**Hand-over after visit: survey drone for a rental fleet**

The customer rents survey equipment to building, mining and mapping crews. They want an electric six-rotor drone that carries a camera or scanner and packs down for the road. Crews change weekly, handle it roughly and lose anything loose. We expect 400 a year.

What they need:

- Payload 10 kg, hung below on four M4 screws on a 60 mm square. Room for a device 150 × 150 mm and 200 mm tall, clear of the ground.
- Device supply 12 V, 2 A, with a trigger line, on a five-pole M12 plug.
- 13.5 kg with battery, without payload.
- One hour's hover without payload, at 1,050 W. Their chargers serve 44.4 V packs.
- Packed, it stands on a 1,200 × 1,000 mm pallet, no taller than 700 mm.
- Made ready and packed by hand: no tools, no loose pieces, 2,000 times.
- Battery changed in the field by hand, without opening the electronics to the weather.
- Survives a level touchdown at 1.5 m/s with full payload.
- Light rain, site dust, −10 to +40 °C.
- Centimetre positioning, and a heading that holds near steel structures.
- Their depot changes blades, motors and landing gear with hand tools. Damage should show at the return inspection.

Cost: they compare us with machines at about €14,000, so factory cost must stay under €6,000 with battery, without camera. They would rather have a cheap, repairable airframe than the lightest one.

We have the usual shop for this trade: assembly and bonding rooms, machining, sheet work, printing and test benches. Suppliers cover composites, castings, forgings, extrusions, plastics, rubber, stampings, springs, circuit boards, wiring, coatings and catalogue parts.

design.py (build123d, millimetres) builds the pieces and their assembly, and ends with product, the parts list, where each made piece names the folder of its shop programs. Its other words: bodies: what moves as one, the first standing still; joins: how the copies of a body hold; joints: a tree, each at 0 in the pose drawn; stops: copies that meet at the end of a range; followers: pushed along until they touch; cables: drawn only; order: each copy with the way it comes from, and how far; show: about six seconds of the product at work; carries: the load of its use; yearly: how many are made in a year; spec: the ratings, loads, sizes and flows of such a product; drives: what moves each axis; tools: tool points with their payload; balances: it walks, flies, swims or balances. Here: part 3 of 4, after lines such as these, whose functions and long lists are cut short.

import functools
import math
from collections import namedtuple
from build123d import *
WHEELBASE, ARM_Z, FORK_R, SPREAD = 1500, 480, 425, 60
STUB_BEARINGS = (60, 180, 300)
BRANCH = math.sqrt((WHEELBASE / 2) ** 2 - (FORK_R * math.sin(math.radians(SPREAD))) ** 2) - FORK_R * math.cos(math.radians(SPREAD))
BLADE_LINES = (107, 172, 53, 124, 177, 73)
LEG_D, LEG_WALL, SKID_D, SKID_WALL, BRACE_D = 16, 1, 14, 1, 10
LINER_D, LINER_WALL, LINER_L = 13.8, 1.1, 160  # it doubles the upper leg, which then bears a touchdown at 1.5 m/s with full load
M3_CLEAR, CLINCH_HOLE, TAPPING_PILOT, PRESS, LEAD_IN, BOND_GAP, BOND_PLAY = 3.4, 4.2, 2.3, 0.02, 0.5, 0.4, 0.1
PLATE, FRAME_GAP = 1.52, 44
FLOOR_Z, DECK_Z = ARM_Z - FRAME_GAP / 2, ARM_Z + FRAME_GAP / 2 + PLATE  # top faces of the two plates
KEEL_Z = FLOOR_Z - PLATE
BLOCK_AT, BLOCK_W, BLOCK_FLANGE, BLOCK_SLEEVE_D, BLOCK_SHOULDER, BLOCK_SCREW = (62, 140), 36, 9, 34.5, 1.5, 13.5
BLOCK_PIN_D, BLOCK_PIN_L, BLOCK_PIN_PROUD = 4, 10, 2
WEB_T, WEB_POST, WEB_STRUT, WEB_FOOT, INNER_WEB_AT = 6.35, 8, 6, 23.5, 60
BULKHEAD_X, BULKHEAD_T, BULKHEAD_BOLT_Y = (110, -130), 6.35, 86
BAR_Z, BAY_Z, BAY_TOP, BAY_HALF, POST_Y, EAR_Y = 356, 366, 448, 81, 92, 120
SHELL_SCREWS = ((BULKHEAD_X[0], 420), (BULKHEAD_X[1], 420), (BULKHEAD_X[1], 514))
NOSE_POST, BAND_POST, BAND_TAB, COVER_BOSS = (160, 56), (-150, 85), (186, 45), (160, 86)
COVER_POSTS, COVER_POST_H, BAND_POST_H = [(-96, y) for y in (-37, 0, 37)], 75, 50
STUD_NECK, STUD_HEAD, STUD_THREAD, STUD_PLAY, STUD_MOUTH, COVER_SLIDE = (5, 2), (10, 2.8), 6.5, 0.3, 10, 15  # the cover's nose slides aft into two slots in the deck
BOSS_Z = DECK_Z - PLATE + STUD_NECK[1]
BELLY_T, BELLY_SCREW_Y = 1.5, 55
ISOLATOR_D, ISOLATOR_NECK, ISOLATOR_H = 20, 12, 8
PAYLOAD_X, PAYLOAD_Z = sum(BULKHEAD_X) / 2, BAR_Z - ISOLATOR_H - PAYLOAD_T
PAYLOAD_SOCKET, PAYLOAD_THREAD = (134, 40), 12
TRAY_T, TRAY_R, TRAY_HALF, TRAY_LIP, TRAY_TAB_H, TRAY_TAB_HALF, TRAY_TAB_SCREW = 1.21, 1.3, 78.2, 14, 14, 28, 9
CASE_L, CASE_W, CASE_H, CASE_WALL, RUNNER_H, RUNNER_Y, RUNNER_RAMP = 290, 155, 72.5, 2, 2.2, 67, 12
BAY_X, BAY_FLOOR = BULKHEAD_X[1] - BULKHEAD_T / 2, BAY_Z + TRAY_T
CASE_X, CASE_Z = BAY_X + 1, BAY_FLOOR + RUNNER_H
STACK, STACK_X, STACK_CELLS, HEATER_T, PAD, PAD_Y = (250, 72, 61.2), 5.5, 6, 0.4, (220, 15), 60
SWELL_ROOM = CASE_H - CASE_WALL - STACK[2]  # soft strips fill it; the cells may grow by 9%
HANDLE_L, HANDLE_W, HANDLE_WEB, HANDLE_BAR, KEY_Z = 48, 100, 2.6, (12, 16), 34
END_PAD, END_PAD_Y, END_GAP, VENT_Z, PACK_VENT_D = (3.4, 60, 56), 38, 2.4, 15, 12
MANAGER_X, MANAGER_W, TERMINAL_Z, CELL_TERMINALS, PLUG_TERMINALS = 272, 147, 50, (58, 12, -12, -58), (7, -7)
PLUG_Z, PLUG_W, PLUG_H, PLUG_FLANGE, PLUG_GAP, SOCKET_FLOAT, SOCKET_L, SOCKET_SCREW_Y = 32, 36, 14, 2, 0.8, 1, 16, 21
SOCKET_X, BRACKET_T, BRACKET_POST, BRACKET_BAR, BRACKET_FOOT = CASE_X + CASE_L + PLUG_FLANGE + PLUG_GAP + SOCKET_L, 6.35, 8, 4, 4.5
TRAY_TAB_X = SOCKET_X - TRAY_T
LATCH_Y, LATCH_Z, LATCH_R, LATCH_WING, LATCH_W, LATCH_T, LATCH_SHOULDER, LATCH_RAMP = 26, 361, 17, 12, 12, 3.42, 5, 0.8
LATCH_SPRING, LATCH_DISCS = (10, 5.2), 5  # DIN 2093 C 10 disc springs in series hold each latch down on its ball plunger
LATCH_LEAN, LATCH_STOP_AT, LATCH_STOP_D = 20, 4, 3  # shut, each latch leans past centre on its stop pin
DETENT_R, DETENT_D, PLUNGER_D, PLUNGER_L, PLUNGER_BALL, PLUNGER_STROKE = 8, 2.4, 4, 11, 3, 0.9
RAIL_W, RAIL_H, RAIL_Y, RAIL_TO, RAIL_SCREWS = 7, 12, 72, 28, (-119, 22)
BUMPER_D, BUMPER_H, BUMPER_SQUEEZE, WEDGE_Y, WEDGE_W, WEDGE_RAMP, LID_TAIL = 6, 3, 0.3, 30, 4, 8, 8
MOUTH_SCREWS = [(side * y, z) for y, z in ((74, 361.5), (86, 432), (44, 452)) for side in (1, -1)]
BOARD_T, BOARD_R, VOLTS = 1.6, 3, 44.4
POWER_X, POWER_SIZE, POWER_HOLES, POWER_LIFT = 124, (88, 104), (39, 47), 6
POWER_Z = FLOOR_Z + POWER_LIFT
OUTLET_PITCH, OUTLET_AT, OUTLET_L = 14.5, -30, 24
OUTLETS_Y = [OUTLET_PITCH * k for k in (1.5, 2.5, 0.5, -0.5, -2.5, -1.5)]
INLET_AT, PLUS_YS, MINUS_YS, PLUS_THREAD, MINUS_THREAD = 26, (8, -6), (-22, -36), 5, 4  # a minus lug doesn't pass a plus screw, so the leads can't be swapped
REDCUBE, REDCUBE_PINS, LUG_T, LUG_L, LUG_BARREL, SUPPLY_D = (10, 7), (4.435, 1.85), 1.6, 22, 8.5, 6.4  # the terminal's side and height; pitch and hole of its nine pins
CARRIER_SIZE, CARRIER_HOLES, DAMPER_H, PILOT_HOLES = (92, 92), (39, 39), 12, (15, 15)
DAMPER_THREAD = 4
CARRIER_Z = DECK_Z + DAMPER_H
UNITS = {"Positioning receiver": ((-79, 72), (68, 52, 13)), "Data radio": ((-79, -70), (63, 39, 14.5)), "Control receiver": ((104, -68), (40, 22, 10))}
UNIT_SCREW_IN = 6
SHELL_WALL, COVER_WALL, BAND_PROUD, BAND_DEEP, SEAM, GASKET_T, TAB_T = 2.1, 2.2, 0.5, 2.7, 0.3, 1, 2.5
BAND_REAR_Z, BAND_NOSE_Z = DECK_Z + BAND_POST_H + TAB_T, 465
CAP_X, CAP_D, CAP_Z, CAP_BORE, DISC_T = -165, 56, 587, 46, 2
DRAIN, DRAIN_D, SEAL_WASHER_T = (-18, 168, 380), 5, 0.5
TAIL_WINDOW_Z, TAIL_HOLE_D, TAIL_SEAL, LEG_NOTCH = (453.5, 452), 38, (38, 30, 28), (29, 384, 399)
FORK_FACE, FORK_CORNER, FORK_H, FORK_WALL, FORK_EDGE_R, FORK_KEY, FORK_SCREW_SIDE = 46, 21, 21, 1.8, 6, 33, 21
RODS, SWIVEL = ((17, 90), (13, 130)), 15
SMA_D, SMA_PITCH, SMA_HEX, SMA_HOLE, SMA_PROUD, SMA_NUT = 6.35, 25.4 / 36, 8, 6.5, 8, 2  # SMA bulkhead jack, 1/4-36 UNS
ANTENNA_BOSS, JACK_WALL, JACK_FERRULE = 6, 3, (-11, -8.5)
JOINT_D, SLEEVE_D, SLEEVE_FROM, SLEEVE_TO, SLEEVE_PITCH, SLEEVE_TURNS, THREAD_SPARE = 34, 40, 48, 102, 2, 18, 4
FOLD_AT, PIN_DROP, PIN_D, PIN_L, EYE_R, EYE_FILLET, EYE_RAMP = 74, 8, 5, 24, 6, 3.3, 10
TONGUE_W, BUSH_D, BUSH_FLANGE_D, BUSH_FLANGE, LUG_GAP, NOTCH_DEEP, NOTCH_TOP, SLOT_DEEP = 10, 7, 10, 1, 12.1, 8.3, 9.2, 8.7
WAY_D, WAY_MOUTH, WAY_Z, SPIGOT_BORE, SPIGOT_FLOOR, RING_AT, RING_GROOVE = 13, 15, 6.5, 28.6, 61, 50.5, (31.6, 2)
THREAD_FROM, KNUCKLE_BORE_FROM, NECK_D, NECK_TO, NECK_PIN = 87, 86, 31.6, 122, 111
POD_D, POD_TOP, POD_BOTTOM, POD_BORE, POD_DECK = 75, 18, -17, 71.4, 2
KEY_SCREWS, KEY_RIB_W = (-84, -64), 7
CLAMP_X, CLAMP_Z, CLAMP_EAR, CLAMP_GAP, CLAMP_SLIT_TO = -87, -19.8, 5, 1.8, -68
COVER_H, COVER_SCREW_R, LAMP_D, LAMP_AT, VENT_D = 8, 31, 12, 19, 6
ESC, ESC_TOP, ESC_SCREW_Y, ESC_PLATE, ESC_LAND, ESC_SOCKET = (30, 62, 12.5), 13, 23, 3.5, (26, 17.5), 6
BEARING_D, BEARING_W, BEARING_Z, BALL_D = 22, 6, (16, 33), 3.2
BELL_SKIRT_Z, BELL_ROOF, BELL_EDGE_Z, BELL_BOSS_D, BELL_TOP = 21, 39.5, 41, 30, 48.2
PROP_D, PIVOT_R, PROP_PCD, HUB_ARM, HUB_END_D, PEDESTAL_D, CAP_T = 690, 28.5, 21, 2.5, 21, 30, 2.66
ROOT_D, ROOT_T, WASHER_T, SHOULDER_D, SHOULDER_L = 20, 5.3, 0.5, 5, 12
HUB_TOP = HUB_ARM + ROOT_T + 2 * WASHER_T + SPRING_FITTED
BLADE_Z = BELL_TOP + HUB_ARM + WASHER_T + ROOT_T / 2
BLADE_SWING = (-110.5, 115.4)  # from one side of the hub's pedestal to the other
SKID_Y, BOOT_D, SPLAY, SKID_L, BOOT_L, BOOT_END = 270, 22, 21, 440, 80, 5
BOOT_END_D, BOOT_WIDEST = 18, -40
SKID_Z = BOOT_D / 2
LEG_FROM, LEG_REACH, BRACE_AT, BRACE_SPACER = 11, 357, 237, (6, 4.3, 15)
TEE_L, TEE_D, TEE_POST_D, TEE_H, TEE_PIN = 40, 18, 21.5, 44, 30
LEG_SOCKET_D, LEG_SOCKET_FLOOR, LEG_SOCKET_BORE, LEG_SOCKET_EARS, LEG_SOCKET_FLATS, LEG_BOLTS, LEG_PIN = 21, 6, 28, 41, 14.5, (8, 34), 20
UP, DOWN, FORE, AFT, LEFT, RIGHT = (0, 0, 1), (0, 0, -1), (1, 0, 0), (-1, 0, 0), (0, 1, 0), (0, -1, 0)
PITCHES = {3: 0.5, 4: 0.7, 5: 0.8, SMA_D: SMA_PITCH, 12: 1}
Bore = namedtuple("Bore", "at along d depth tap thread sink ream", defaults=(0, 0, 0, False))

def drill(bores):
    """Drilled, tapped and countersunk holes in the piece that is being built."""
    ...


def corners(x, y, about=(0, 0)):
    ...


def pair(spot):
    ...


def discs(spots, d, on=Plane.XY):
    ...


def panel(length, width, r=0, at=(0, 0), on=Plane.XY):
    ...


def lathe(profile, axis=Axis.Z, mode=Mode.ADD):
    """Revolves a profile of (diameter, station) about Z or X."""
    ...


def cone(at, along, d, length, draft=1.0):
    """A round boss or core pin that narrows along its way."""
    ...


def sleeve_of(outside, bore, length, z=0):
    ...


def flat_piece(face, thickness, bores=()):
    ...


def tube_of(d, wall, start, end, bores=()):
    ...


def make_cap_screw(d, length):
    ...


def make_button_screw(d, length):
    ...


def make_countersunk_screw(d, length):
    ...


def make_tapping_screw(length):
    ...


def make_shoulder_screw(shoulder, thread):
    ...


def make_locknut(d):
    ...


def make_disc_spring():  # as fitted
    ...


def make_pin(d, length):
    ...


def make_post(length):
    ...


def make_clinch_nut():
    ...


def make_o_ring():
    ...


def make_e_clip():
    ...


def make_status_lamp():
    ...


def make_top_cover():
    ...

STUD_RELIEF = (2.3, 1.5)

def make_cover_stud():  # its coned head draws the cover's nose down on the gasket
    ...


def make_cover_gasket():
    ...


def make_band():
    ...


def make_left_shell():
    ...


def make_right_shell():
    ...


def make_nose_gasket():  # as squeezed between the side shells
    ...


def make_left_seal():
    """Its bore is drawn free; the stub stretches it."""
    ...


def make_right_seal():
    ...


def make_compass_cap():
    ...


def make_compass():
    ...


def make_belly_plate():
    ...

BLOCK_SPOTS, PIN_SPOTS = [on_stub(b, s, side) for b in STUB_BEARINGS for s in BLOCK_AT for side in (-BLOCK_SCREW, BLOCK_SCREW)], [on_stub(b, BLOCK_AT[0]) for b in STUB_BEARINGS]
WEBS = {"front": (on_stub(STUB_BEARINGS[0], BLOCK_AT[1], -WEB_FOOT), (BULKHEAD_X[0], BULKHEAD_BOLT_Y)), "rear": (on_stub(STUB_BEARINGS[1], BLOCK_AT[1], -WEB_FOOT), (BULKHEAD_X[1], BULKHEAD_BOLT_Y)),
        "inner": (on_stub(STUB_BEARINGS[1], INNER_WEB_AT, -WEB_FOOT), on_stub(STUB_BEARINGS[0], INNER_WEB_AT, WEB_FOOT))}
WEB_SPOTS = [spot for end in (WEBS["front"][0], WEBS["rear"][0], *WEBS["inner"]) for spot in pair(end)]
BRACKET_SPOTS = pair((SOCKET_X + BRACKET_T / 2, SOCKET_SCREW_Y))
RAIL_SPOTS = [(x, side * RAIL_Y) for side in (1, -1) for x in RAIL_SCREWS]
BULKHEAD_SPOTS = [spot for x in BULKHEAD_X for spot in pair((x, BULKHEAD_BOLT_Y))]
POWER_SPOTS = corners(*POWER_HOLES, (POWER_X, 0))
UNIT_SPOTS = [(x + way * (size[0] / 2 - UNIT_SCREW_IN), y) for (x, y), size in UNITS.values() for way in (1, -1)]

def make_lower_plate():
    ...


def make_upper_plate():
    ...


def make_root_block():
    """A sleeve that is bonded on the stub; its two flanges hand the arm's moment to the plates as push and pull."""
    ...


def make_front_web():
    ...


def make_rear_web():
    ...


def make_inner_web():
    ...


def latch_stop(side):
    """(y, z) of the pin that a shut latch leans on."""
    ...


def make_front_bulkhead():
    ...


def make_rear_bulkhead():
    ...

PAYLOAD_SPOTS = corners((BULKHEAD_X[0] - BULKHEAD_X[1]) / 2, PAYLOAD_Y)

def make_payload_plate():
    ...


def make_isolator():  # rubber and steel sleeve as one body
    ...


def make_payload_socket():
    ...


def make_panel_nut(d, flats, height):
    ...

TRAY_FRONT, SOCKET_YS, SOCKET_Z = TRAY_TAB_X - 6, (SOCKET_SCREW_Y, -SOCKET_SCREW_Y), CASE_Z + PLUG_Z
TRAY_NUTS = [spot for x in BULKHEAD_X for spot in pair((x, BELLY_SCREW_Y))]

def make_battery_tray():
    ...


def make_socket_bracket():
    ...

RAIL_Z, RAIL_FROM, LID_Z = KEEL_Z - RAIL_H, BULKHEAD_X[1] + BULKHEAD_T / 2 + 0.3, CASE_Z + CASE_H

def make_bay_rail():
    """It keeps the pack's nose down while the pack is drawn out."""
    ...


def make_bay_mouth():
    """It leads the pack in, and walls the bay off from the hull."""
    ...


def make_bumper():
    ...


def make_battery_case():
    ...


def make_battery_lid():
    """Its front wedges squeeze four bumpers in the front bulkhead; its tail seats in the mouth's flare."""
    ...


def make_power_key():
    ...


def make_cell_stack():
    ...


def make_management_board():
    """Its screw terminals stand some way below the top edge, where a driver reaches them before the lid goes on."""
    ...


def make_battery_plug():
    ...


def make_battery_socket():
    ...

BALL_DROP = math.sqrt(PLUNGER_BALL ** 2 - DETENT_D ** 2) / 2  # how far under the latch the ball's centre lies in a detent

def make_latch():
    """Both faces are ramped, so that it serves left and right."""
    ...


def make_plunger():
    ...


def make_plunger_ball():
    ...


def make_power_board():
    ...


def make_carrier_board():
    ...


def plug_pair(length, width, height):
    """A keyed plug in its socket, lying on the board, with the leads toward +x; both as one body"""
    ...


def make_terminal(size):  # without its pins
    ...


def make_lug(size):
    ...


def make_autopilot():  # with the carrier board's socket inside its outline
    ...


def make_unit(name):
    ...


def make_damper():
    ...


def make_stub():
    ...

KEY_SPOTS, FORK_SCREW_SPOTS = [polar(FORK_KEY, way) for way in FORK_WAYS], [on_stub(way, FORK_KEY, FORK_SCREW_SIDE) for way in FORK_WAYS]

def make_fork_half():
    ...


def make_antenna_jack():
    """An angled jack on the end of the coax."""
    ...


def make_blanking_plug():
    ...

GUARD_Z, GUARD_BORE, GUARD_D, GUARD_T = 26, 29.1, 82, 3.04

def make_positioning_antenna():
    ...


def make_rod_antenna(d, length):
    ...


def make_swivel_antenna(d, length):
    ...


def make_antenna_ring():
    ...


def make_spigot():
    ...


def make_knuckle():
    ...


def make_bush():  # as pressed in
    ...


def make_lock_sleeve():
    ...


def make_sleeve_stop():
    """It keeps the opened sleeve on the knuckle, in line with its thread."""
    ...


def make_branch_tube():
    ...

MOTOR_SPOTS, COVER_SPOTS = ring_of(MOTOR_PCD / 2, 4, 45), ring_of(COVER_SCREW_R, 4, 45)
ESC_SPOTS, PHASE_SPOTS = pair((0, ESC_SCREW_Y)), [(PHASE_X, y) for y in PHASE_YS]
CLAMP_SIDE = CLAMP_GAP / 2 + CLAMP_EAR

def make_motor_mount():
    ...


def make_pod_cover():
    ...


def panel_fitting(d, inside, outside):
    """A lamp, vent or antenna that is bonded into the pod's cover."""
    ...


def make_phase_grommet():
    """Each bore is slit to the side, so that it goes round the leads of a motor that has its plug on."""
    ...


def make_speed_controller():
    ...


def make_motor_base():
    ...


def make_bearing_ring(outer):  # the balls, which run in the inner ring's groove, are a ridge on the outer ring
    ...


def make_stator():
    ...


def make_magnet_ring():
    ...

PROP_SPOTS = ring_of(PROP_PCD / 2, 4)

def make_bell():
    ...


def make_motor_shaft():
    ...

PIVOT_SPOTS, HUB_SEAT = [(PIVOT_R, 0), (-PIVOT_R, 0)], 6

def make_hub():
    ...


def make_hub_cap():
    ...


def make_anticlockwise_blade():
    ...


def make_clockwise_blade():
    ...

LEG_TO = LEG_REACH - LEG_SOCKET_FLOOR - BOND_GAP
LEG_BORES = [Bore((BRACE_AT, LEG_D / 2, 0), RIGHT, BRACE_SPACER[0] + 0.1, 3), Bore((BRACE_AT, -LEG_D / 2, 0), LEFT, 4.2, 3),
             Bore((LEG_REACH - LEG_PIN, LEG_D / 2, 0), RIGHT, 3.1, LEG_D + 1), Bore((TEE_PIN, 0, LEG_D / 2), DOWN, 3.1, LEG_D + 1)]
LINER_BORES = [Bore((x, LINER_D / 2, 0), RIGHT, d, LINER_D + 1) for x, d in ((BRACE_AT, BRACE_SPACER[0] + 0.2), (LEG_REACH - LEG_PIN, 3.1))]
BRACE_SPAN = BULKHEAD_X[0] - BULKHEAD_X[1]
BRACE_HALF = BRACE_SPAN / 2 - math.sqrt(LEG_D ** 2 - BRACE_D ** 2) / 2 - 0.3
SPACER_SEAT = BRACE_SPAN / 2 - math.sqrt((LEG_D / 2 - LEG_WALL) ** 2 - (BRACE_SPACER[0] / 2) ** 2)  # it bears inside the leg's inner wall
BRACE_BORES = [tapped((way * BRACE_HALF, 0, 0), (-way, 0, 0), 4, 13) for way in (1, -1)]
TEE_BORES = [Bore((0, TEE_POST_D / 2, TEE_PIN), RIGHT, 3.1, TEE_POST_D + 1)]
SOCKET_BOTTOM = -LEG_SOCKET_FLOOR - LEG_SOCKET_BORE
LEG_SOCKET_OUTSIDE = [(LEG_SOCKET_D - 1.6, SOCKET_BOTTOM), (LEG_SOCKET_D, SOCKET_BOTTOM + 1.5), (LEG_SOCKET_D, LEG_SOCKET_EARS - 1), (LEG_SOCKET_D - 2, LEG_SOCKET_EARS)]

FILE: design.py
LEG_SOCKET_INSIDE = [(LEG_D + 0.7, SOCKET_BOTTOM), (LEG_D + 0.1, SOCKET_BOTTOM + 0.3), (LEG_D + 0.1, -LEG_SOCKET_FLOOR)]
LEG_SOCKET_BORES = [*(Bore((0, LEG_SOCKET_FLATS / 2, z), RIGHT, 4.1, LEG_SOCKET_FLATS + 1) for z in LEG_BOLTS), Bore((0, LEG_SOCKET_D / 2, -LEG_PIN), RIGHT, 3 - PRESS, LEG_SOCKET_D + 1, ream=True)]
LEG_SLOT, SLOT_LEAD_IN, SLOT_R = BULKHEAD_T + 0.16, 1, 3


def make_leg():
    return tube_of(LEG_D, LEG_WALL, LEG_FROM, LEG_TO, LEG_BORES)


def make_leg_liner():
    return tube_of(LINER_D, LINER_WALL, LEG_TO - LINER_L, LEG_TO, LINER_BORES)


def make_skid():
    return tube_of(SKID_D, SKID_WALL, -SKID_L / 2, SKID_L / 2)


def make_brace():
    with BuildPart() as brace:
        extrude(discs([(0, 0)], BRACE_D, Plane.YZ), BRACE_HALF, both=True)
        extrude(discs([(BRACE_SPAN / 2, 0), (-BRACE_SPAN / 2, 0)], LEG_D), BRACE_D, both=True, mode=Mode.SUBTRACT)
        drill(BRACE_BORES)
    return brace.part


def leg_slot():
    """The slot for the bulkhead, seen from the side; its round floor lies under the bulkhead's edge."""
    half, mouth = LEG_SLOT / 2, LEG_SLOT / 2 + SLOT_LEAD_IN
    with BuildLine(Plane.YZ) as edge:
        Line((mouth + 1, LEG_SOCKET_EARS + 1), (half, LEG_SOCKET_EARS - SLOT_LEAD_IN))
        FilletPolyline((half, LEG_SOCKET_EARS - SLOT_LEAD_IN), (half, -SLOT_R), (-half, -SLOT_R), (-half, LEG_SOCKET_EARS - SLOT_LEAD_IN), radius=SLOT_R)
        Line((-half, LEG_SOCKET_EARS - SLOT_LEAD_IN), (-mouth - 1, LEG_SOCKET_EARS + 1))
    return edge.wire()


def make_leg_socket():
    with BuildPart() as socket:
        lathe([*LEG_SOCKET_OUTSIDE, (0, LEG_SOCKET_EARS), (0, -LEG_SOCKET_FLOOR), *LEG_SOCKET_INSIDE[::-1]])
        extrude(Face(leg_slot().close()), LEG_SOCKET_D, both=True, mode=Mode.SUBTRACT)
        for side in (1, -1):
            extrude(panel(LEG_SOCKET_D, 4, at=(0, side * (LEG_SOCKET_FLATS / 2 + 2))), LEG_SOCKET_EARS, mode=Mode.SUBTRACT)
        drill(LEG_SOCKET_BORES)
    return socket.part


def tee_outside():
    with BuildPart() as tee:
        lathe([(0, -TEE_L / 2), (TEE_D - 1.5, -TEE_L / 2), (TEE_D, 2 - TEE_L / 2), (TEE_D, TEE_L / 2 - 2), (TEE_D - 1.5, TEE_L / 2), (0, TEE_L / 2)], Axis.X)
        lathe([(0, 0), (TEE_D - 3, 0), (TEE_POST_D - 0.5, LEG_FROM), (TEE_POST_D, TEE_H - 3), (TEE_POST_D - 1.6, TEE_H), (0, TEE_H)])
    return tee.part


def tee_cores():
    return [cone((0, 0, 0), FORE, SKID_D + 0.1, TEE_L / 2 + 1, -0.5), cone((0, 0, 0), AFT, SKID_D + 0.1, TEE_L / 2 + 1, -0.5), cone((0, 0, LEG_FROM), UP, LEG_D + 0.1, TEE_H, -0.5)]


def make_tee():
    with BuildPart() as tee:
        add(tee_outside())
        add(tee_cores(), mode=Mode.SUBTRACT)
        drill(TEE_BORES)
    return tee.part


def boot_outside():
    """It swells out of the tee, and tapers to a round tip."""
    with BuildPart() as boot:
        with BuildSketch(Plane.XZ):
            with BuildLine():
                swell = TangentArc((BOOT_D / 2, BOOT_WIDEST), (TEE_D / 2, -BOOT_L), tangent=(0, -1))
                taper = TangentArc((BOOT_D / 2, BOOT_WIDEST), (BOOT_END_D / 2, BOOT_END), tangent=(0, 1))
                Polyline(taper @ 1, (0, BOOT_END), (0, -BOOT_L), swell @ 1)
            make_face()
        revolve(axis=Axis.Z)
        fillet(boot.edges().filter_by(GeomType.CIRCLE).sort_by(Axis.Z)[-1], 7)
    return boot.part


def make_skid_boot():
    with BuildPart() as boot:
        add(boot_outside())
        extrude(discs([(0, 0)], SKID_D - 0.4), -BOOT_L, mode=Mode.SUBTRACT)
    return boot.part


# ================================================================ where everything stands
FLIP, X_UP = Rot(180, 0, 0), Rot(0, 90, 0)


def facing(at, way):
    """The place of a screw, nut or pin whose top looks the given way."""
    return Location(Plane(at, z_dir=way))


def ups(spots, z, frame=Location()):
    return [frame * Pos(x, y, z) for x, y in spots]


def downs(spots, z, frame=Location()):
    return [place * FLIP for place in ups(spots, z, frame)]


def each(frames, *places):
    return [frame * place for frame in frames for place in places]


STUBS = [Pos(0, 0, ARM_Z) * Rot(0, 0, bearing) for bearing in STUB_BEARINGS]
FORKS = each(STUBS, Pos(FORK_R, 0, 0))
BRANCHES = each(FORKS, Rot(0, 0, -SPREAD), Rot(0, 0, SPREAD))
HEADINGS = [bearing + side * SPREAD for bearing in STUB_BEARINGS for side in (-1, 1)]
MOTORS = each(BRANCHES, Pos(BRANCH, 0, 0))
ROTORS = [Pos(motor.position) * Rot(0, 0, line) for motor, line in zip(MOTORS, BLADE_LINES)]
PIVOTS = each(ROTORS, Pos(PIVOT_R, 0, 0), Rot(0, 0, 180) * Pos(PIVOT_R, 0, 0))
BLADES = each(PIVOTS, Pos(0, 0, BLADE_Z))
CLOCKWISE, ANTICLOCKWISE = ([blade for n, blade in enumerate(BLADES) if n // 2 % 2 == hand] for hand in (0, 1))
BULKHEADS = [Location(Plane.YZ.offset(x - BULKHEAD_T / 2)) for x in BULKHEAD_X]
LEG_WAYS = [(0, -side * math.sin(math.radians(SPLAY)), math.cos(math.radians(SPLAY))) for side in (1, -1)]
SKIDS = [Location(Plane((PAYLOAD_X, side * SKID_Y, SKID_Z), FORE, way)) for side, way in zip((1, -1), LEG_WAYS)]
TEES = each(SKIDS, Pos(BRACE_SPAN / 2, 0, 0), Pos(-BRACE_SPAN / 2, 0, 0))
LEGS = [tee * Location(Plane((0, 0, 0), UP, way)) for tee, way in zip(TEES, (LEFT, RIGHT) * 2)]
BRACE_ENDS = each(SKIDS, *(facing((way * SPACER_SEAT, 0, BRACE_AT), (way, 0, 0)) for way in (1, -1)))
LEG_SOCKETS = each(TEES, Pos(0, 0, LEG_REACH) * Rot(0, 0, 90))
BATTERY = Pos(CASE_X, 0, CASE_Z)
LATCHES = [Location(Plane((x, side * LATCH_Y, LATCH_Z), (0, -side, 0), (-side, 0, 0))) * Rot(0, 0, LATCH_LEAN) for side, x in ((1, BAY_X), (-1, BAY_X - LATCH_T))]
LATCH_PIVOTS, PLUNGERS = ([facing((BAY_X, side * y, LATCH_Z), AFT) for side in (1, -1)] for y in (LATCH_Y, LATCH_Y - DETENT_R))
CASE_BACK = BATTERY * Pos(0, 0, CASE_H) * Rot(0, -1, 0) * Pos(0, 0, -CASE_H)  # the rear wall leans by its draft
END_PADS = [BATTERY * Pos(x, y, CASE_WALL + 2) for y in (END_PAD_Y, -END_PAD_Y) for x in (STACK_X - END_PAD[0] / 2, STACK_X + STACK[0] + END_PAD[0] / 2)]
BUMPERS = [facing((BULKHEAD_X[0], *spot), way) for side in (1, -1) for spot, way in (((side * WEDGE_Y, BAY_TOP), DOWN), ((side * BAY_HALF, LID_Z + CASE_WALL / 2), (0, -side, 0)))]
PAYLOAD = Pos(PAYLOAD_X, 0, PAYLOAD_Z)
POD_FLOOR, WHIP = POD_BOTTOM - COVER_H, 4
POWER_TOP, CARRIER_TOP = POWER_Z + BOARD_T, CARRIER_Z + BOARD_T
OUTLET_X, INLET_X = POWER_X + OUTLET_AT, POWER_X + INLET_AT
PLUS, MINUS = (ups([(INLET_X, y) for y in ys], POWER_TOP) for ys in (PLUS_YS, MINUS_YS))
ON_TERMINAL, ON_LUG = Pos(0, 0, REDCUBE[1]), Pos(0, 0, REDCUBE[1] + LUG_T)
FORK_TOP, FORK_BOTTOM = Pos(0, 0, FORK_H), FLIP * Pos(0, 0, FORK_H)

JACKS = [*each(FORKS, FORK_TOP), FORKS[2] * FORK_BOTTOM]
UNDER_DECK = DECK_Z - PLATE


def web_places(name):
    ends = zip(*map(pair, WEBS[name]))
    return [Location(Plane((*a, ARM_Z), way, way.cross(Vector(UP)))) * Pos(0, 0, -WEB_T / 2) for a, b in ends for way in [Vector(b) - Vector(a)]]


def copies_of(piece, places):
    return [place * piece for place in places]


if __name__ == "__main__":
    assembly = Compound(children=[
        Pos(0, 0, KEEL_Z) * make_lower_plate(),  # Lower plate-1
        Pos(0, 0, UNDER_DECK) * make_upper_plate(),  # Upper plate-1
        *copies_of(make_root_block(), STUBS),  # Root block
        *copies_of(make_pin(BLOCK_PIN_D, BLOCK_PIN_L), each(STUBS, *(facing((BLOCK_AT[0], 0, way * (FRAME_GAP / 2 + BLOCK_PIN_PROUD)), (0, 0, -way)) for way in (1, -1)))),  # Root pin
        *copies_of(make_button_screw(4, 8), downs(BLOCK_SPOTS, KEEL_Z) + ups(BLOCK_SPOTS, DECK_Z)),  # Root screw
        *copies_of(make_front_web(), web_places("front")),  # Front web
        *copies_of(make_rear_web(), web_places("rear")),  # Rear web
        *copies_of(make_inner_web(), web_places("inner")),  # Inner web
        *copies_of(make_button_screw(3, 8), downs(WEB_SPOTS, KEEL_Z) + ups(WEB_SPOTS, DECK_Z)),  # Web screw
        *copies_of(make_cap_screw(4, 55), ups(BULKHEAD_SPOTS, DECK_Z)),  # Frame bolt
        *copies_of(make_post(FRAME_GAP), ups(pair(NOSE_POST), FLOOR_Z)),  # Nose post
        *copies_of(make_button_screw(3, 8), downs(pair(NOSE_POST), KEEL_Z) + ups(pair(NOSE_POST), DECK_Z)),  # Post screw
        BULKHEADS[0] * make_front_bulkhead(),  # Front bulkhead-1
        BULKHEADS[1] * make_rear_bulkhead(),  # Rear bulkhead-1
        *copies_of(make_clinch_nut(), downs(POWER_SPOTS + pair(BAND_TAB), KEEL_Z) + ups(TRAY_NUTS, BAY_Z + TRAY_T)),  # Press nut
        Pos(POWER_X, 0, POWER_Z) * make_power_board(),  # Power board-1
        *copies_of(sleeve_of(6, 3.2, POWER_LIFT), ups(POWER_SPOTS, FLOOR_Z)),  # Board spacer
        *copies_of(make_button_screw(3, 12), ups(POWER_SPOTS, POWER_TOP)),  # Board screw
        *copies_of(plug_pair(OUTLET_L, 10.2, 5.2), [Pos(OUTLET_X, y, POWER_TOP) * Rot(0, 0, 180) for y in OUTLETS_Y]),  # Motor plug
        *copies_of(make_terminal(PLUS_THREAD), PLUS),  # Plus terminal
        *copies_of(make_terminal(MINUS_THREAD), MINUS),  # Minus terminal
        *copies_of(make_lug(PLUS_THREAD), each(PLUS, ON_TERMINAL)),  # Plus lug
        *copies_of(make_lug(MINUS_THREAD), each(MINUS, ON_TERMINAL)),  # Minus lug
        *copies_of(make_button_screw(PLUS_THREAD, 8), each(PLUS, ON_LUG)),  # Plus screw
        *copies_of(make_button_screw(MINUS_THREAD, 8), each(MINUS, ON_LUG)),  # Minus screw
        Pos(0, 0, CARRIER_Z) * make_carrier_board(),  # Carrier board-1
        Pos(0, 0, CARRIER_TOP) * make_autopilot(),  # Autopilot-1
        *copies_of(make_damper(), ups(corners(*CARRIER_HOLES), DECK_Z)),  # Damper
        *copies_of(make_button_screw(3, 6), downs(corners(*PILOT_HOLES), CARRIER_Z)),  # Autopilot screw
        *copies_of(make_button_screw(3, 5), downs(corners(*CARRIER_HOLES), UNDER_DECK) + ups(corners(*CARRIER_HOLES), CARRIER_TOP)),  # Damper screw
        Pos(*UNITS["Positioning receiver"][0], DECK_Z) * make_unit("Positioning receiver"),  # Positioning receiver-1
        Pos(*UNITS["Data radio"][0], DECK_Z) * make_unit("Data radio"),  # Data radio-1
        Pos(*UNITS["Control receiver"][0], DECK_Z) * make_unit("Control receiver"),  # Control receiver-1
        *copies_of(make_post(COVER_POST_H), ups(COVER_POSTS, DECK_Z)),  # Cover post
        *copies_of(make_post(BAND_POST_H), ups(pair(BAND_POST), DECK_Z)),  # Band post
        *copies_of(make_button_screw(3, 6), downs(UNIT_SPOTS + COVER_POSTS + pair(BAND_POST), UNDER_DECK)),  # Deck screw
        Location() * make_band(),  # Band-1
        *copies_of(make_button_screw(3, 12), ups(pair(BAND_TAB), BAND_NOSE_Z)),  # Band nose screw
        *copies_of(make_button_screw(3, 8), ups(pair(BAND_POST), BAND_REAR_Z)),  # Band tail screw
        Location() * make_cover_gasket(),  # Cover gasket-1
        Location() * make_top_cover(),  # Top cover-1
        *copies_of(sleeve_of(4, 3, 6, -6), downs(pair(COVER_BOSS), BOSS_Z)),  # Cover insert
        *copies_of(make_cover_stud(), ups(pair(COVER_BOSS), BOSS_Z)),  # Cover stud
        *copies_of(sleeve_of(6, 3.1, SEAL_WASHER_T), ups(COVER_POSTS, DECK_Z + COVER_POST_H + TAB_T)),  # Cover washer
        *copies_of(make_button_screw(3, 8), ups(COVER_POSTS, DECK_Z + COVER_POST_H + TAB_T + SEAL_WASHER_T)),  # Cover screw
        Location() * make_status_lamp(),  # Status lamp-1
        Pos(CAP_X, 0, CAP_Z) * make_compass_cap(),  # Compass cap-1
        Pos(CAP_X, 0, CAP_Z) * make_compass(),  # Compass-1
        Location() * make_left_shell(),  # Left shell-1
        Location() * make_right_shell(),  # Right shell-1
        Location() * make_nose_gasket(),  # Nose gasket-1
        *copies_of(make_button_screw(3, 8), [facing((x, side * (EAR_Y + TAB_T), z), (0, side, 0)) for side in (1, -1) for x, z in SHELL_SCREWS]),  # Shell screw
        Location() * make_left_seal(),  # Left arm seal-1
        Location() * make_right_seal(),  # Right arm seal-1
        facing((-186, 0, ARM_Z), AFT) * sleeve_of(*TAIL_SEAL),  # Tail seal-1
        Pos(0, 0, BAR_Z - BELLY_T) * make_belly_plate(),  # Belly plate-1
        *copies_of(make_button_screw(3, 14), downs(TRAY_NUTS, BAR_Z - BELLY_T)),  # Belly screw
        Pos(*PAYLOAD_SOCKET, BAR_Z - BELLY_T) * make_payload_socket(),  # Payload socket-1
        Pos(*PAYLOAD_SOCKET, BAR_Z) * make_panel_nut(PAYLOAD_THREAD, 14, 2.5),  # Socket nut-1
        PAYLOAD * make_payload_plate(),  # Payload plate-1
        *copies_of(make_isolator(), ups(PAYLOAD_SPOTS, 0, PAYLOAD)),  # Isolator
        *copies_of(sleeve_of(18, 4.3, 1.5), downs(PAYLOAD_SPOTS, -ISOLATOR_H, PAYLOAD)),  # Catch washer
        *copies_of(make_cap_screw(4, 35), downs(PAYLOAD_SPOTS, -ISOLATOR_H - 1.5, PAYLOAD)),  # Payload screw
        Pos(0, 0, BAY_Z) * make_battery_tray(),  # Battery tray-1
        *copies_of(make_bay_rail(), ups(pair((0, RAIL_Y)), RAIL_Z)),  # Bay rail
        *copies_of(make_tapping_screw(9.5), ups(RAIL_SPOTS, FLOOR_Z)),  # Rail screw
        Location() * make_bay_mouth(),  # Bay mouth-1
        *copies_of(make_tapping_screw(13), [facing((BAY_X + BULKHEAD_T, *spot), FORE) for spot in MOUTH_SCREWS]),  # Mouth screw
        *copies_of(make_bumper(), BUMPERS),  # Bumper
        Location(Plane.YZ.offset(SOCKET_X)) * make_socket_bracket(),  # Socket bracket-1
        *copies_of(make_button_screw(3, 8), [facing((TRAY_TAB_X, y, BAY_Z + TRAY_TAB_SCREW), AFT) for y in SOCKET_YS] + ups(BRACKET_SPOTS, FLOOR_Z)),  # Bracket screw
        Pos(SOCKET_X, 0, SOCKET_Z) * make_battery_socket(),  # Battery socket-1
        *copies_of(make_button_screw(3, 12), [facing((SOCKET_X + BRACKET_T, y, SOCKET_Z), FORE) for y in SOCKET_YS]),  # Socket screw
        BATTERY * make_battery_case(),  # Battery case-1
        BATTERY * Pos(0, 0, CASE_H) * make_battery_lid(),  # Battery lid-1
        CASE_BACK * Location(Plane((0, 0, KEY_Z), RIGHT, AFT)) * make_power_key(),  # Power key-1
        CASE_BACK * facing((0, 0, VENT_Z), FORE) * panel_fitting(PACK_VENT_D - 0.1, 3, [(PACK_VENT_D + 4, 0), (PACK_VENT_D + 4, -1.5)]),  # Pack vent-1
        *copies_of(make_cell_stack(), ups(pair((STACK_X, (STACK[1] + HEATER_T) / 2)), CASE_WALL, BATTERY)),  # Cell stack
        BATTERY * Pos(STACK_X + STACK[0] / 2, 0, CASE_WALL + 1) * flat_piece(panel(STACK[0] - 10, HEATER_T), STACK[2] - 2),  # Heater film-1
        *copies_of(flat_piece(panel(*PAD), SWELL_ROOM), ups(pair((STACK_X + STACK[0] / 2, PAD_Y)), CASE_WALL + STACK[2], BATTERY)),  # Cell pad
        *copies_of(flat_piece(panel(*END_PAD[:2]), END_PAD[2]), END_PADS),  # End pad
        BATTERY * Pos(MANAGER_X, 0, CASE_WALL) * make_management_board(),  # Management board-1
        BATTERY * Pos(CASE_L, 0, PLUG_Z) * make_battery_plug(),  # Battery plug-1
        *copies_of(make_pin(LATCH_STOP_D, 10), [facing((BAY_X + BULKHEAD_T, *latch_stop(side)), AFT) for side in (1, -1)]),  # Latch stop
        *copies_of(make_latch(), LATCHES),  # Latch
        *copies_of(sleeve_of(*LATCH_SPRING, LATCH_SHOULDER - LATCH_T), each(LATCH_PIVOTS, Pos(0, 0, LATCH_T))),  # Latch washer
        *copies_of(make_shoulder_screw(LATCH_SHOULDER, 6), each(LATCH_PIVOTS, Pos(0, 0, LATCH_SHOULDER))),  # Latch screw
        *copies_of(make_plunger(), PLUNGERS),  # Plunger
        *copies_of(make_plunger_ball(), each(PLUNGERS, Pos(0, 0, -BALL_DROP))),  # Plunger ball
        *copies_of(make_leg_socket(), LEG_SOCKETS),  # Leg socket
        *copies_of(make_button_screw(4, 20), each(LEG_SOCKETS, *(facing((0, LEG_SOCKET_FLATS / 2, z), LEFT) for z in LEG_BOLTS))),  # Leg bolt
        *copies_of(make_locknut(4), each(LEG_SOCKETS, *(facing((0, -LEG_SOCKET_FLATS / 2, z), RIGHT) for z in LEG_BOLTS))),  # Leg nut
        *copies_of(make_leg(), LEGS),  # Leg
        *copies_of(make_leg_liner(), LEGS),  # Leg liner
        *copies_of(make_pin(3, 20), each(LEG_SOCKETS, facing((0, -10, -LEG_PIN), LEFT)) + each(TEES, facing((0, -10, TEE_PIN), LEFT))),  # Leg pin
        *copies_of(make_brace(), each(SKIDS, Pos(0, 0, BRACE_AT))),  # Brace
        *copies_of(sleeve_of(*BRACE_SPACER), BRACE_ENDS),  # Brace spacer
        *copies_of(make_button_screw(4, 25), each(BRACE_ENDS, Pos(0, 0, BRACE_SPACER[2]))),  # Brace screw
        *copies_of(make_tee(), TEES),  # Tee
        *copies_of(make_skid(), SKIDS),  # Skid
        *copies_of(make_skid_boot(), each(SKIDS, *(facing((way * SKID_L / 2, 0, 0), (way, 0, 0)) for way in (1, -1)))),  # Skid boot
        *copies_of(make_stub(), STUBS),  # Stub
        *copies_of(make_fork_half(), each(FORKS, FLIP, Location())),  # Fork half
        *copies_of(make_button_screw(3, 30), each(each(FORKS, FLIP, Location()), *ups(FORK_SCREW_SPOTS, FORK_H))),  # Fork screw
        *copies_of(make_button_screw(4, 8), each(each(FORKS, FLIP, Location()), *ups(KEY_SPOTS, FORK_H))),  # Fork key
        *copies_of(make_antenna_jack(), JACKS),  # Antenna jack
        *copies_of(make_panel_nut(SMA_D, SMA_HEX, SMA_NUT), JACKS),  # Jack nut
        *copies_of(make_positioning_antenna(), each(FORKS[::2], FORK_TOP)),  # Positioning antenna
        FORKS[2] * Pos(0, 0, FORK_H + GUARD_Z) * make_antenna_ring(),  # Antenna ring-1
        FORKS[1] * FORK_TOP * make_rod_antenna(*RODS[0]),  # Upright antenna-1
        FORKS[2] * FORK_BOTTOM * Rot(0, 0, -2 * SPREAD) * make_swivel_antenna(*RODS[1]),  # Hanging antenna-1
        *copies_of(make_blanking_plug(), each(FORKS[:2], FORK_BOTTOM)),  # Blanking plug
        *copies_of(make_spigot(), BRANCHES),  # Spigot
        *copies_of(make_bush(), each(BRANCHES, *(facing((FOLD_AT, side * TONGUE_W / 2, -PIN_DROP), (0, side, 0)) for side in (1, -1)))),  # Fold bush
        *copies_of(make_o_ring(), each(BRANCHES, Pos(RING_AT, 0, 0) * X_UP)),  # Sleeve ring
        *copies_of(make_knuckle(), BRANCHES),  # Knuckle
        *copies_of(make_pin(PIN_D, PIN_L), each(BRANCHES, facing((FOLD_AT, -PIN_L / 2, -PIN_DROP), LEFT))),  # Fold pin
        *copies_of(make_lock_sleeve(), BRANCHES),  # Lock sleeve
        *copies_of(make_sleeve_stop(), BRANCHES),  # Sleeve stop
        *copies_of(make_branch_tube(), BRANCHES),  # Branch tube
        *copies_of(make_pin(4, 6), each(BRANCHES, *(facing((NECK_PIN, side * (NECK_D / 2 - 0.1), 0), (0, -side, 0)) for side in (1, -1)))),  # Branch pin
        *copies_of(make_motor_mount(), MOTORS),  # Motor mount
        *copies_of(make_button_screw(3, 6), each(MOTORS, *ups([(x, 0) for x in KEY_SCREWS], POD_TOP))),  # Key screw
        *copies_of(make_countersunk_screw(3, 12), each(MOTORS, facing((CLAMP_X, CLAMP_SIDE - 0.09, CLAMP_Z), LEFT))),  # Clamp screw
        *copies_of(make_speed_controller(), each(MOTORS, Pos(0, 0, ESC_TOP))),  # Speed controller
        *copies_of(make_button_screw(3, 8), each(MOTORS, *downs(ESC_SPOTS, ESC_TOP - ESC_PLATE))),  # Controller screw
        *copies_of(make_pod_cover(), each(MOTORS, Pos(0, 0, POD_BOTTOM))),  # Pod cover
        *copies_of(make_button_screw(3, 8), each(MOTORS, *downs(COVER_SPOTS, POD_BOTTOM - 2))),  # Pod screw
        *copies_of(panel_fitting(LAMP_D, 6, [(15, 0), (15, -1), (12, -3), (6, -4)]), each(MOTORS, Pos(-LAMP_AT, 0, POD_FLOOR))),  # Navigation lamp
        *copies_of(panel_fitting(VENT_D, 4, [(9, 0), (9, -2)]), each(MOTORS[:WHIP] + MOTORS[WHIP + 1:], Pos(0, 0, POD_FLOOR))),  # Vent
        MOTORS[WHIP] * Pos(0, 0, POD_FLOOR) * panel_fitting(VENT_D, 4, [(9, 0), (9, -5), (7, -8), (7, -62), (4, -64)]),  # Whip antenna-1
        *copies_of(make_motor_base(), MOTORS),  # Motor base
        *copies_of(make_button_screw(4, 8), each(MOTORS, *downs(MOTOR_SPOTS, POD_TOP - POD_DECK))),  # Motor screw
        *copies_of(make_phase_grommet(), MOTORS),  # Phase grommet
        *copies_of(make_stator(), MOTORS),  # Stator
        *copies_of(make_bearing_ring(True), each(MOTORS, *(Pos(0, 0, z) for z in BEARING_Z))),  # Bearing outer ring
        *copies_of(make_bearing_ring(False), each(ROTORS, *(Pos(0, 0, z) for z in BEARING_Z))),  # Bearing inner ring
        *copies_of(sleeve_of(13.6, 10.2, 0.5), each(ROTORS, Pos(0, 0, BELL_ROOF - 0.5))),  # Preload washer
        *copies_of(make_bell(), ROTORS),  # Bell
        *copies_of(make_magnet_ring(), ROTORS),  # Magnet ring
        *copies_of(make_motor_shaft(), ROTORS),  # Motor shaft
        *copies_of(make_e_clip(), each(ROTORS, Pos(0, 0, BEARING_Z[0] - 0.9))),  # Shaft clip
        *copies_of(make_hub(), each(ROTORS, Pos(0, 0, BELL_TOP))),  # Hub
        *copies_of(make_cap_screw(3, 12), each(ROTORS, *ups(PROP_SPOTS[1::2], BELL_TOP + HUB_SEAT))),  # Hub screw
        *copies_of(make_button_screw(3, 20), each(ROTORS, *ups(PROP_SPOTS[::2], BELL_TOP + HUB_TOP + CAP_T))),  # Cap screw
        *copies_of(make_hub_cap(), each(ROTORS, Pos(0, 0, BELL_TOP + HUB_TOP))),  # Hub cap
        *copies_of(make_shoulder_screw(SHOULDER_L, 6.5), each(PIVOTS, Pos(0, 0, BELL_TOP + HUB_TOP + CAP_T))),  # Blade screw
        *copies_of(make_locknut(4), each(PIVOTS, Pos(0, 0, BELL_TOP) * FLIP)),  # Blade nut
        *copies_of(sleeve_of(18, 5.2, WASHER_T), each(BLADES, Pos(0, 0, -ROOT_T / 2 - WASHER_T), Pos(0, 0, ROOT_T / 2))),  # Blade washer
        *copies_of(make_disc_spring(), each(BLADES, Pos(0, 0, ROOT_T / 2 + WASHER_T))),  # Blade spring
        *copies_of(make_clockwise_blade(), CLOCKWISE),  # Clockwise blade
        *copies_of(make_anticlockwise_blade(), ANTICLOCKWISE),  # Anticlockwise blade
    ])


# ================================================================ the product
def named(piece, *numbers):
    return [f"{piece}-{n}" for n in numbers]


def run(piece, first, last):
    return named(piece, *range(first, last + 1))


def share(k, *pieces):
    """The copies that fall to the k-th of several like groups: "Piece", or ("Piece", how many a group)."""
    counted = [(piece, 1) if isinstance(piece, str) else piece for piece in pieces]
    return [name for piece, count in counted for name in run(piece, k * count + 1, (k + 1) * count)]


def point(frame, *at):
    return [round(v, 3) for v in (frame * Pos(*at)).position]


def way_of(frame, way):
    return [round(v, 6) for v in (frame * Pos(*way)).position - frame.position]


def blade_name(n):
    return f"{('Clockwise', 'Anticlockwise')[n // 2 % 2]} blade-{n // 4 * 2 + n % 2 + 1}"


def swing_of(n):
    return list(BLADE_SWING) if n // 2 % 2 else [-angle for angle in BLADE_SWING[::-1]]


def made(material, finish, **more):
    return {"material": material, "finish": finish, **more}


def bought(name, finish=None, material=None, grams=None, **more):
    return {key: value for key, value in dict(bought=name, finish=finish, material=material, grams=grams, **more).items() if value is not None}


def thread(d, start, end, male=False, pitch=None):
    return {"male": male, "d": d, "pitch": pitch or PITCHES[d], "from": list(start), "to": list(end)}


def post(length):
    return bought(f"hexagon spacer M3 x {length}, tapped at both ends", BLACK_METAL, "aluminium", round(length * 0.065, 1), threads=[thread(3, (0, 0, 0), (0, 0, 10)), thread(3, (0, 0, length), (0, 0, length - 10))])


def antenna(name, grams):
    return bought(name, BLACK_PLASTIC, "ABS", grams, threads=[thread(SMA_D, (0, 0, SMA_NUT + 0.5), (0, 0, SMA_PROUD + 0.6))])


def terminal(size):
    return bought(f"REDCUBE THR board terminal M{size}, nine pins, 85 A", "tin", "brass", 5, threads=[thread(size, (0, 0, REDCUBE[1]), (0, 0, 0))])


def unit(name, title, grams):
    xs = [way * (UNITS[name][1][0] / 2 - UNIT_SCREW_IN) for way in (1, -1)]
    return bought(title, "dark grey paint", "aluminium", grams, threads=[thread(3, (x, 0, 0), (x, 0, 6)) for x in xs])


def shoulder_screw(shoulder, length, grams):
    return bought(f"shoulder screw 5 x {shoulder}, M4", "blackened steel", "stainless steel", grams, threads=[thread(4, (0, 0, -shoulder), (0, 0, -shoulder - length), True)])


BLACK_METAL, BLACK_PAINT, BLACK_PLASTIC, GLOSS, GRAPHITE = "#1b1b1d anodised aluminium", "#1b1b1d paint", "#161617 plastic", "#0d0d0e plastic", "#2b2927 anodised aluminium"
AL, AL_HARD, AL_SHEET, AL_CAST = "aluminium 6061-T6", "aluminium 7075-T6", "aluminium 5052-H32", "aluminium A380"
SLEEVE_THREAD = dict(d=JOINT_D, start=(SLEEVE_TO, 0, 0), pitch=SLEEVE_PITCH)
MOTOR = "frameless outrunner motor 74 x 12, 36 slots, 40 poles, 100 rpm/V, 44.4 V 1200 W"
MADE = {
    "Lower plate": made(AL_HARD, GRAPHITE), "Upper plate": made(AL_HARD, GRAPHITE), "Root block": made(AL, BLACK_METAL),
    "Front web": made(AL_HARD, BLACK_METAL), "Rear web": made(AL_HARD, BLACK_METAL), "Inner web": made(AL_HARD, BLACK_METAL), "Socket bracket": made(AL_HARD, BLACK_METAL),
    "Cover stud": made("stainless steel 303", "stainless steel", threads=[thread(3, (0, 0, STUD_THREAD), (0, 0, STUD_RELIEF[1]), True)]),
    "Front bulkhead": made(AL_HARD, BLACK_METAL), "Rear bulkhead": made(AL_HARD, BLACK_METAL), "Payload plate": made(AL_HARD, GRAPHITE),
    "Power board": made("FR4", "#14161a plastic"), "Carrier board": made("FR4", "#14161a plastic"),
    "Top cover": made("PC-ABS", GLOSS), "Band": made("PC-ABS", "#f57c0c plastic"), "Left shell": made("PC-ABS", BLACK_PLASTIC), "Right shell": made("PC-ABS", BLACK_PLASTIC),
    "Compass cap": made("ASA", "#f2c53d plastic"), "Belly plate": made("ABS", BLACK_PLASTIC), "Left arm seal": made("foam", "black rubber"), "Right arm seal": made("foam", "black rubber"),
    "Battery tray": made(AL_SHEET, BLACK_METAL), "Battery case": made("PC-ABS V0", "#2a2b2d plastic"), "Battery lid": made("PC-ABS V0", "#2a2b2d plastic"), "Latch": made(AL, "#b0261c anodised aluminium"),
    "Bay rail": made("acetal (POM)", BLACK_PLASTIC), "Bay mouth": made("PA12", BLACK_PLASTIC),
    "Leg socket": made(AL_HARD, BLACK_METAL), "Leg": made(AL_HARD, BLACK_METAL), "Leg liner": made(AL_HARD, "aluminium"), "Brace": made(AL, BLACK_METAL), "Tee": made("PA6-GF30", BLACK_PLASTIC),
    "Skid": made(AL_HARD, BLACK_METAL), "Skid boot": made("rubber EPDM", "black rubber"),
    "Stub": made(AL_HARD, GRAPHITE), "Fork half": made(AL_CAST, BLACK_PAINT), "Antenna ring": made(AL, "aluminium"), "Spigot": made(AL, BLACK_METAL), "Sleeve stop": made(AL, BLACK_METAL),
    "Knuckle": made(AL, BLACK_METAL, threads=[thread(end=(THREAD_FROM - THREAD_SPARE, 0, 0), male=True, **SLEEVE_THREAD)]), "Lock sleeve": made(AL, BLACK_METAL, threads=[thread(end=(THREAD_FROM, 0, 0), **SLEEVE_THREAD)]),
    "Branch tube": made(AL_HARD, GRAPHITE), "Motor mount": made(AL_CAST, BLACK_PAINT), "Pod cover": made("PC-ABS", BLACK_PLASTIC),
    "Motor base": made(AL, BLACK_METAL), "Bell": made(AL, BLACK_METAL), "Motor shaft": made("stainless steel 303", "stainless steel"),
    "Hub": made(AL_HARD, BLACK_METAL), "Hub cap": made(AL_HARD, BLACK_METAL),
    "Clockwise blade": made("PA6-GF30", "#2a2523 plastic"), "Anticlockwise blade": made("PA6-GF30", "#2a2523 plastic"),
}
STANDARD = {  # steel screws are of class 10.9
    "ISO4762 M4x55": ["Frame bolt"], "ISO4762 M4x35": ["Payload screw"], "ISO7380 M4x20": ["Leg bolt"], "ISO4762 M3x12": ["Hub screw"], "ISO10642 M3x12": ["Clamp screw"],
    "ISO7380 M3x5": ["Damper screw"], "ISO7380 M3x6": ["Autopilot screw", "Deck screw", "Key screw"], "ISO7380 M3x12": ["Board screw", "Band nose screw", "Socket screw"], "ISO7380 M3x14": ["Belly screw"],
    "ISO7380 M3x8": ["Post screw", "Web screw", "Band tail screw", "Cover screw", "Shell screw", "Bracket screw", "Controller screw", "Pod screw"],
    "ISO7380 M3x20": ["Cap screw"], "ISO7380 M3x30": ["Fork screw"], "ISO7380 M4x8": ["Root screw", "Minus screw", "Motor screw", "Fork key"], "ISO7380 M4x25": ["Brace screw"], "ISO7380 M5x8": ["Plus screw"],
    "ISO10511 M4": ["Leg nut", "Blade nut"], "TAPPING 2.9x9.5": ["Rail screw"], "TAPPING 2.9x13": ["Mouth screw"], "CLINCH M3": ["Press nut"], "INSERT M3x6": ["Cover insert"],
    "ISO2338 3x10": ["Latch stop"], "ISO2338 3x20": ["Leg pin"], "ISO2338 4x6": ["Branch pin"], "ISO2338 4x10": ["Root pin"], "DIN6799 7": ["Shaft clip"],
    "ORING 31x1.5": ["Sleeve ring"], "BEARING 6900": ["Bearing outer ring", "Bearing inner ring"],
}
DARK_SCREWS = ("Shell screw", "Pod screw", "Brace screw", "Fork screw", "Fork key", "Clamp screw", "Hub screw", "Cap screw", "Blade nut")

PLUNGER = f"press-fit ball spring plunger {PLUNGER_D} x {PLUNGER_L}, {PLUNGER_STROKE} of stroke, 12 to 22 N"
BOUGHT = {
    "Board spacer": bought("nylon spacer 6 x 3.2 x 6", "white plastic", "PA6", 0.2),
    "Nose post": post(FRAME_GAP), "Cover post": post(COVER_POST_H), "Band post": post(BAND_POST_H),
    "Brace spacer": bought("spacer 6 x 4.3 x 15", BLACK_METAL, "aluminium", 0.6), "Phase grommet": bought("slit cable grommet 8.5 x 19 for three leads", "black rubber", "silicone", 0.8),
    "Motor plug": bought("XT30 plug and lying board socket, 60 V 30 A", "yellow plastic", "PA6", 3),
    "Plus terminal": terminal(PLUS_THREAD), "Minus terminal": terminal(MINUS_THREAD),
    "Plus lug": bought(f"crimp lug 8 AWG, M{PLUS_THREAD}, with red sleeve", "red rubber", "copper", 3.5), "Minus lug": bought(f"crimp lug 8 AWG, M{MINUS_THREAD}, with black sleeve", "black rubber", "copper", 3.5),
    "Plunger": bought(PLUNGER, "stainless steel", "stainless steel", 0.7), "Plunger ball": bought(PLUNGER, "stainless steel", "stainless steel 420", 0.1),
    "End pad": bought("self-adhesive foam pad 60 x 56 x 3.4", "grey rubber", "foam", 1), "Pack vent": bought("breather and pressure relief vent 12 mm, whose porous membrane passes air both ways and bursts at 0.1 bar", BLACK_PLASTIC, "PA6", 0.7),
    "Autopilot": bought("autopilot module 5 V 3 W, three inertial units, two barometers", BLACK_METAL, "aluminium", 40, threads=[thread(3, (*s, 0), (*s, 6)) for s in corners(*PILOT_HOLES)]),
    "Damper": bought(f"silicone gel damper 8 x {DAMPER_H}, 0.3 N/mm, tapped M3 at both ends", "grey rubber", "silicone", 1.6, threads=[thread(3, (0, 0, 0), (0, 0, DAMPER_THREAD)), thread(3, (0, 0, DAMPER_H), (0, 0, DAMPER_H - DAMPER_THREAD))]),
    "Positioning receiver": unit("Positioning receiver", "dual-antenna RTK receiver 5 V 2 W", 53), "Data radio": unit("Data radio", "data radio 15 km, 5 V 5 W", 108),
    "Control receiver": unit("Control receiver", "control receiver 5 V 0.5 W", 14), "Compass": bought("compass module 5 V 0.1 W", "green plastic", "FR4", 8),
    "Cover gasket": bought("self-adhesive EPDM foam tape 2.5 x 1.5", "black rubber", "foam", 2), "Tail seal": bought("foam sleeve 38 x 30 x 28", "black rubber", "foam", 2),
    "Nose gasket": bought("self-adhesive EPDM foam tape 1.8 x 0.45", "black rubber", "foam", 0.1), "Status lamp": bought("three-colour LED status lamp 14 x 36, 5 V 0.5 W", "#a9abb0 plastic", "PC", 4),
    "Payload socket": bought("circular panel socket M12 x 1, five poles, 4 A", BLACK_PLASTIC, "PA6", 6, threads=[thread(PAYLOAD_THREAD, (0, 0, BELLY_T), (0, 0, 7), True)]),
    "Socket nut": bought("panel nut M12 x 1", "brass", "brass", 1.2, threads=[thread(PAYLOAD_THREAD, (0, 0, 0), (0, 0, 2.5))]),
    "Isolator": bought("grommet mount 20 x 22 with steel sleeve, 150 N, 450 N in shock", "black rubber", "rubber", 8), "Catch washer": bought("large washer 4.3 x 18 x 1.5", "stainless steel", "stainless steel", 2.8),
    "Battery socket": bought("anti-spark blade socket 60 V 200 A with four signal pins, contacts floating 1 mm each way", BLACK_PLASTIC, "PA6-GF30", 28, threads=[thread(3, (0, y, 0), (-8, y, 0)) for y in (SOCKET_SCREW_Y, -SOCKET_SCREW_Y)]),
    "Battery plug": bought("anti-spark blade plug 60 V 200 A with four signal pins and flat leads", BLACK_PLASTIC, "PA6-GF30", 22),
    "Cell stack": bought("lithium polymer stack of six pouch cells, 22.2 V 26 Ah", "aluminium", "lithium polymer", 2400),
    "Heater film": bought("heating film 44.4 V 60 W with 30 C thermostat and thermal fuse", "#b5651d plastic", "PET", 8), "Cell pad": bought("soft foam strip 220 x 15 x 12.5", "grey rubber", "foam", 1.5),
    "Power key": bought("membrane push switch with four-lamp charge gauge", "dark grey plastic", "PET", 1.5), "Bumper": bought("self-adhesive rubber bumper 6 x 3", "black rubber", "rubber", 0.1),
    "Management board": bought("battery management and protection board, 12 cells, 200 A, with main and heater switches, data port, thermistor and 150 A time-lag fuse", "green plastic", "FR4", 75),
    "Latch screw": shoulder_screw(LATCH_SHOULDER, 6, 3), "Blade screw": shoulder_screw(SHOULDER_L, 6.5, 4.1),
    "Blade washer": bought("PTFE-faced steel thrust washer 5.2 x 18 x 0.5", "#3a3a3a plastic", "PTFE", 0.7), "Blade spring": bought("disc spring 15 x 5.2 x 0.4, 0.95 high when free, 175 N", "steel", "stainless spring steel 301", 0.5),
    "Positioning antenna": antenna("helical GNSS antenna, SMA plug in its foot", 22), "Upright antenna": antenna("rod antenna 90 long, SMA plug in its foot", 16),
    "Hanging antenna": antenna("rod antenna 130 long on a swivel elbow, SMA plug in its foot", 24), "Blanking plug": bought("push-in blanking plug for a 6.5 hole", "black rubber", "rubber", 0.4),
    "Antenna jack": bought("sealed right-angle SMA bulkhead jack, crimped on its coax", "gold", "brass", 4.5, threads=[thread(SMA_D, (0, 0, SMA_PROUD), (0, 0, -JACK_WALL), True)]),
    "Jack nut": bought("SMA panel nut 1/4-36", "gold", "brass", 0.4, threads=[thread(SMA_D, (0, 0, 0), (0, 0, SMA_NUT))]),
    "Fold bush": bought("flanged bronze bush 5 x 7 x 5, PTFE-lined", "bronze", "bronze", 1), "Fold pin": bought(f"hardened stainless dowel pin {PIN_D} m6 x {PIN_L}", "stainless steel", "stainless steel 420", 3.7),
    "Cover washer": bought("nylon sealing washer 3.1 x 6 x 0.5", BLACK_PLASTIC, "PA6", 0.1),
    "Speed controller": bought("brushless motor driver (ESC) 44.4 V 40 A, limited to 30 A, potted on an aluminium base, with keyed sockets", "#1c2a22 plastic", "FR4", 44),
    "Navigation lamp": bought("LED panel lamp 12 mm, 5 V 0.5 W", "red plastic", "PC", 2), "Vent": bought("membrane vent 6 mm", BLACK_PLASTIC, "PA6", 0.3),
    "Whip antenna": bought("whip antenna 64 long, 6 mm base", BLACK_PLASTIC, "ABS", 4),
    "Stator": bought(MOTOR, "copper", "electrical steel", 157), "Magnet ring": bought(MOTOR, "steel", "steel", 70),
    "Preload washer": bought("wave spring washer 10.2 x 13.6, 1.2 high when free, 40 N", "steel", "spring steel", 0.2), "Latch washer": bought(f"disc spring 10 x 5.2 x 0.25, stack of {LATCH_DISCS} in series, 2.75 high when free, 58 N", "steel", "spring steel", 0.6),
}
SIX = range(len(BRANCHES))
ACROSS = [(heading + 90 - line + 90) % 180 - 90 for heading, line in zip(HEADINGS, BLADE_LINES)]  # turns each propeller square to its branch
UNSCREWED = 360 * SLEEVE_TURNS
BATTERY_PARTS = ["Battery case-1", "Battery lid-1", *run("Cell stack", 1, 2), "Heater film-1", *run("Cell pad", 1, 2), *run("End pad", 1, 4), "Management board-1", "Battery plug-1", "Power key-1", "Pack vent-1"]


def pod_fitting(k):
    return "Whip antenna-1" if k == WHIP else f"Vent-{k + (k < WHIP)}"


def bodies():
    moving = {"frame": ["Lower plate-1"], "battery": BATTERY_PARTS, "latch 1": ["Latch-1"], "latch 2": ["Latch-2"], "ball 1": ["Plunger ball-1"], "ball 2": ["Plunger ball-2"]}
    for k in SIX:
        moving[f"branch {k + 1}"] = [pod_fitting(k), *share(k, "Knuckle", "Fold pin", "Branch tube", ("Branch pin", 2), "Sleeve stop", "Motor mount", ("Key screw", 2), "Clamp screw", "Speed controller", ("Controller screw", 2),
                                                            "Pod cover", ("Pod screw", 4), "Navigation lamp", "Motor base", ("Motor screw", 4), "Phase grommet", "Stator", ("Bearing outer ring", 2))]
        moving[f"sleeve {k + 1}"] = share(k, "Lock sleeve")
        moving[f"rotor {k + 1}"] = share(k, "Bell", "Magnet ring", "Motor shaft", ("Bearing inner ring", 2), "Preload washer", "Shaft clip", "Hub", ("Hub screw", 2), ("Cap screw", 2), "Hub cap",
                                         ("Blade screw", 2), ("Blade nut", 2), ("Blade washer", 4), ("Blade spring", 2))
    return moving | {f"blade {n + 1}": [blade_name(n)] for n in range(len(BLADES))}
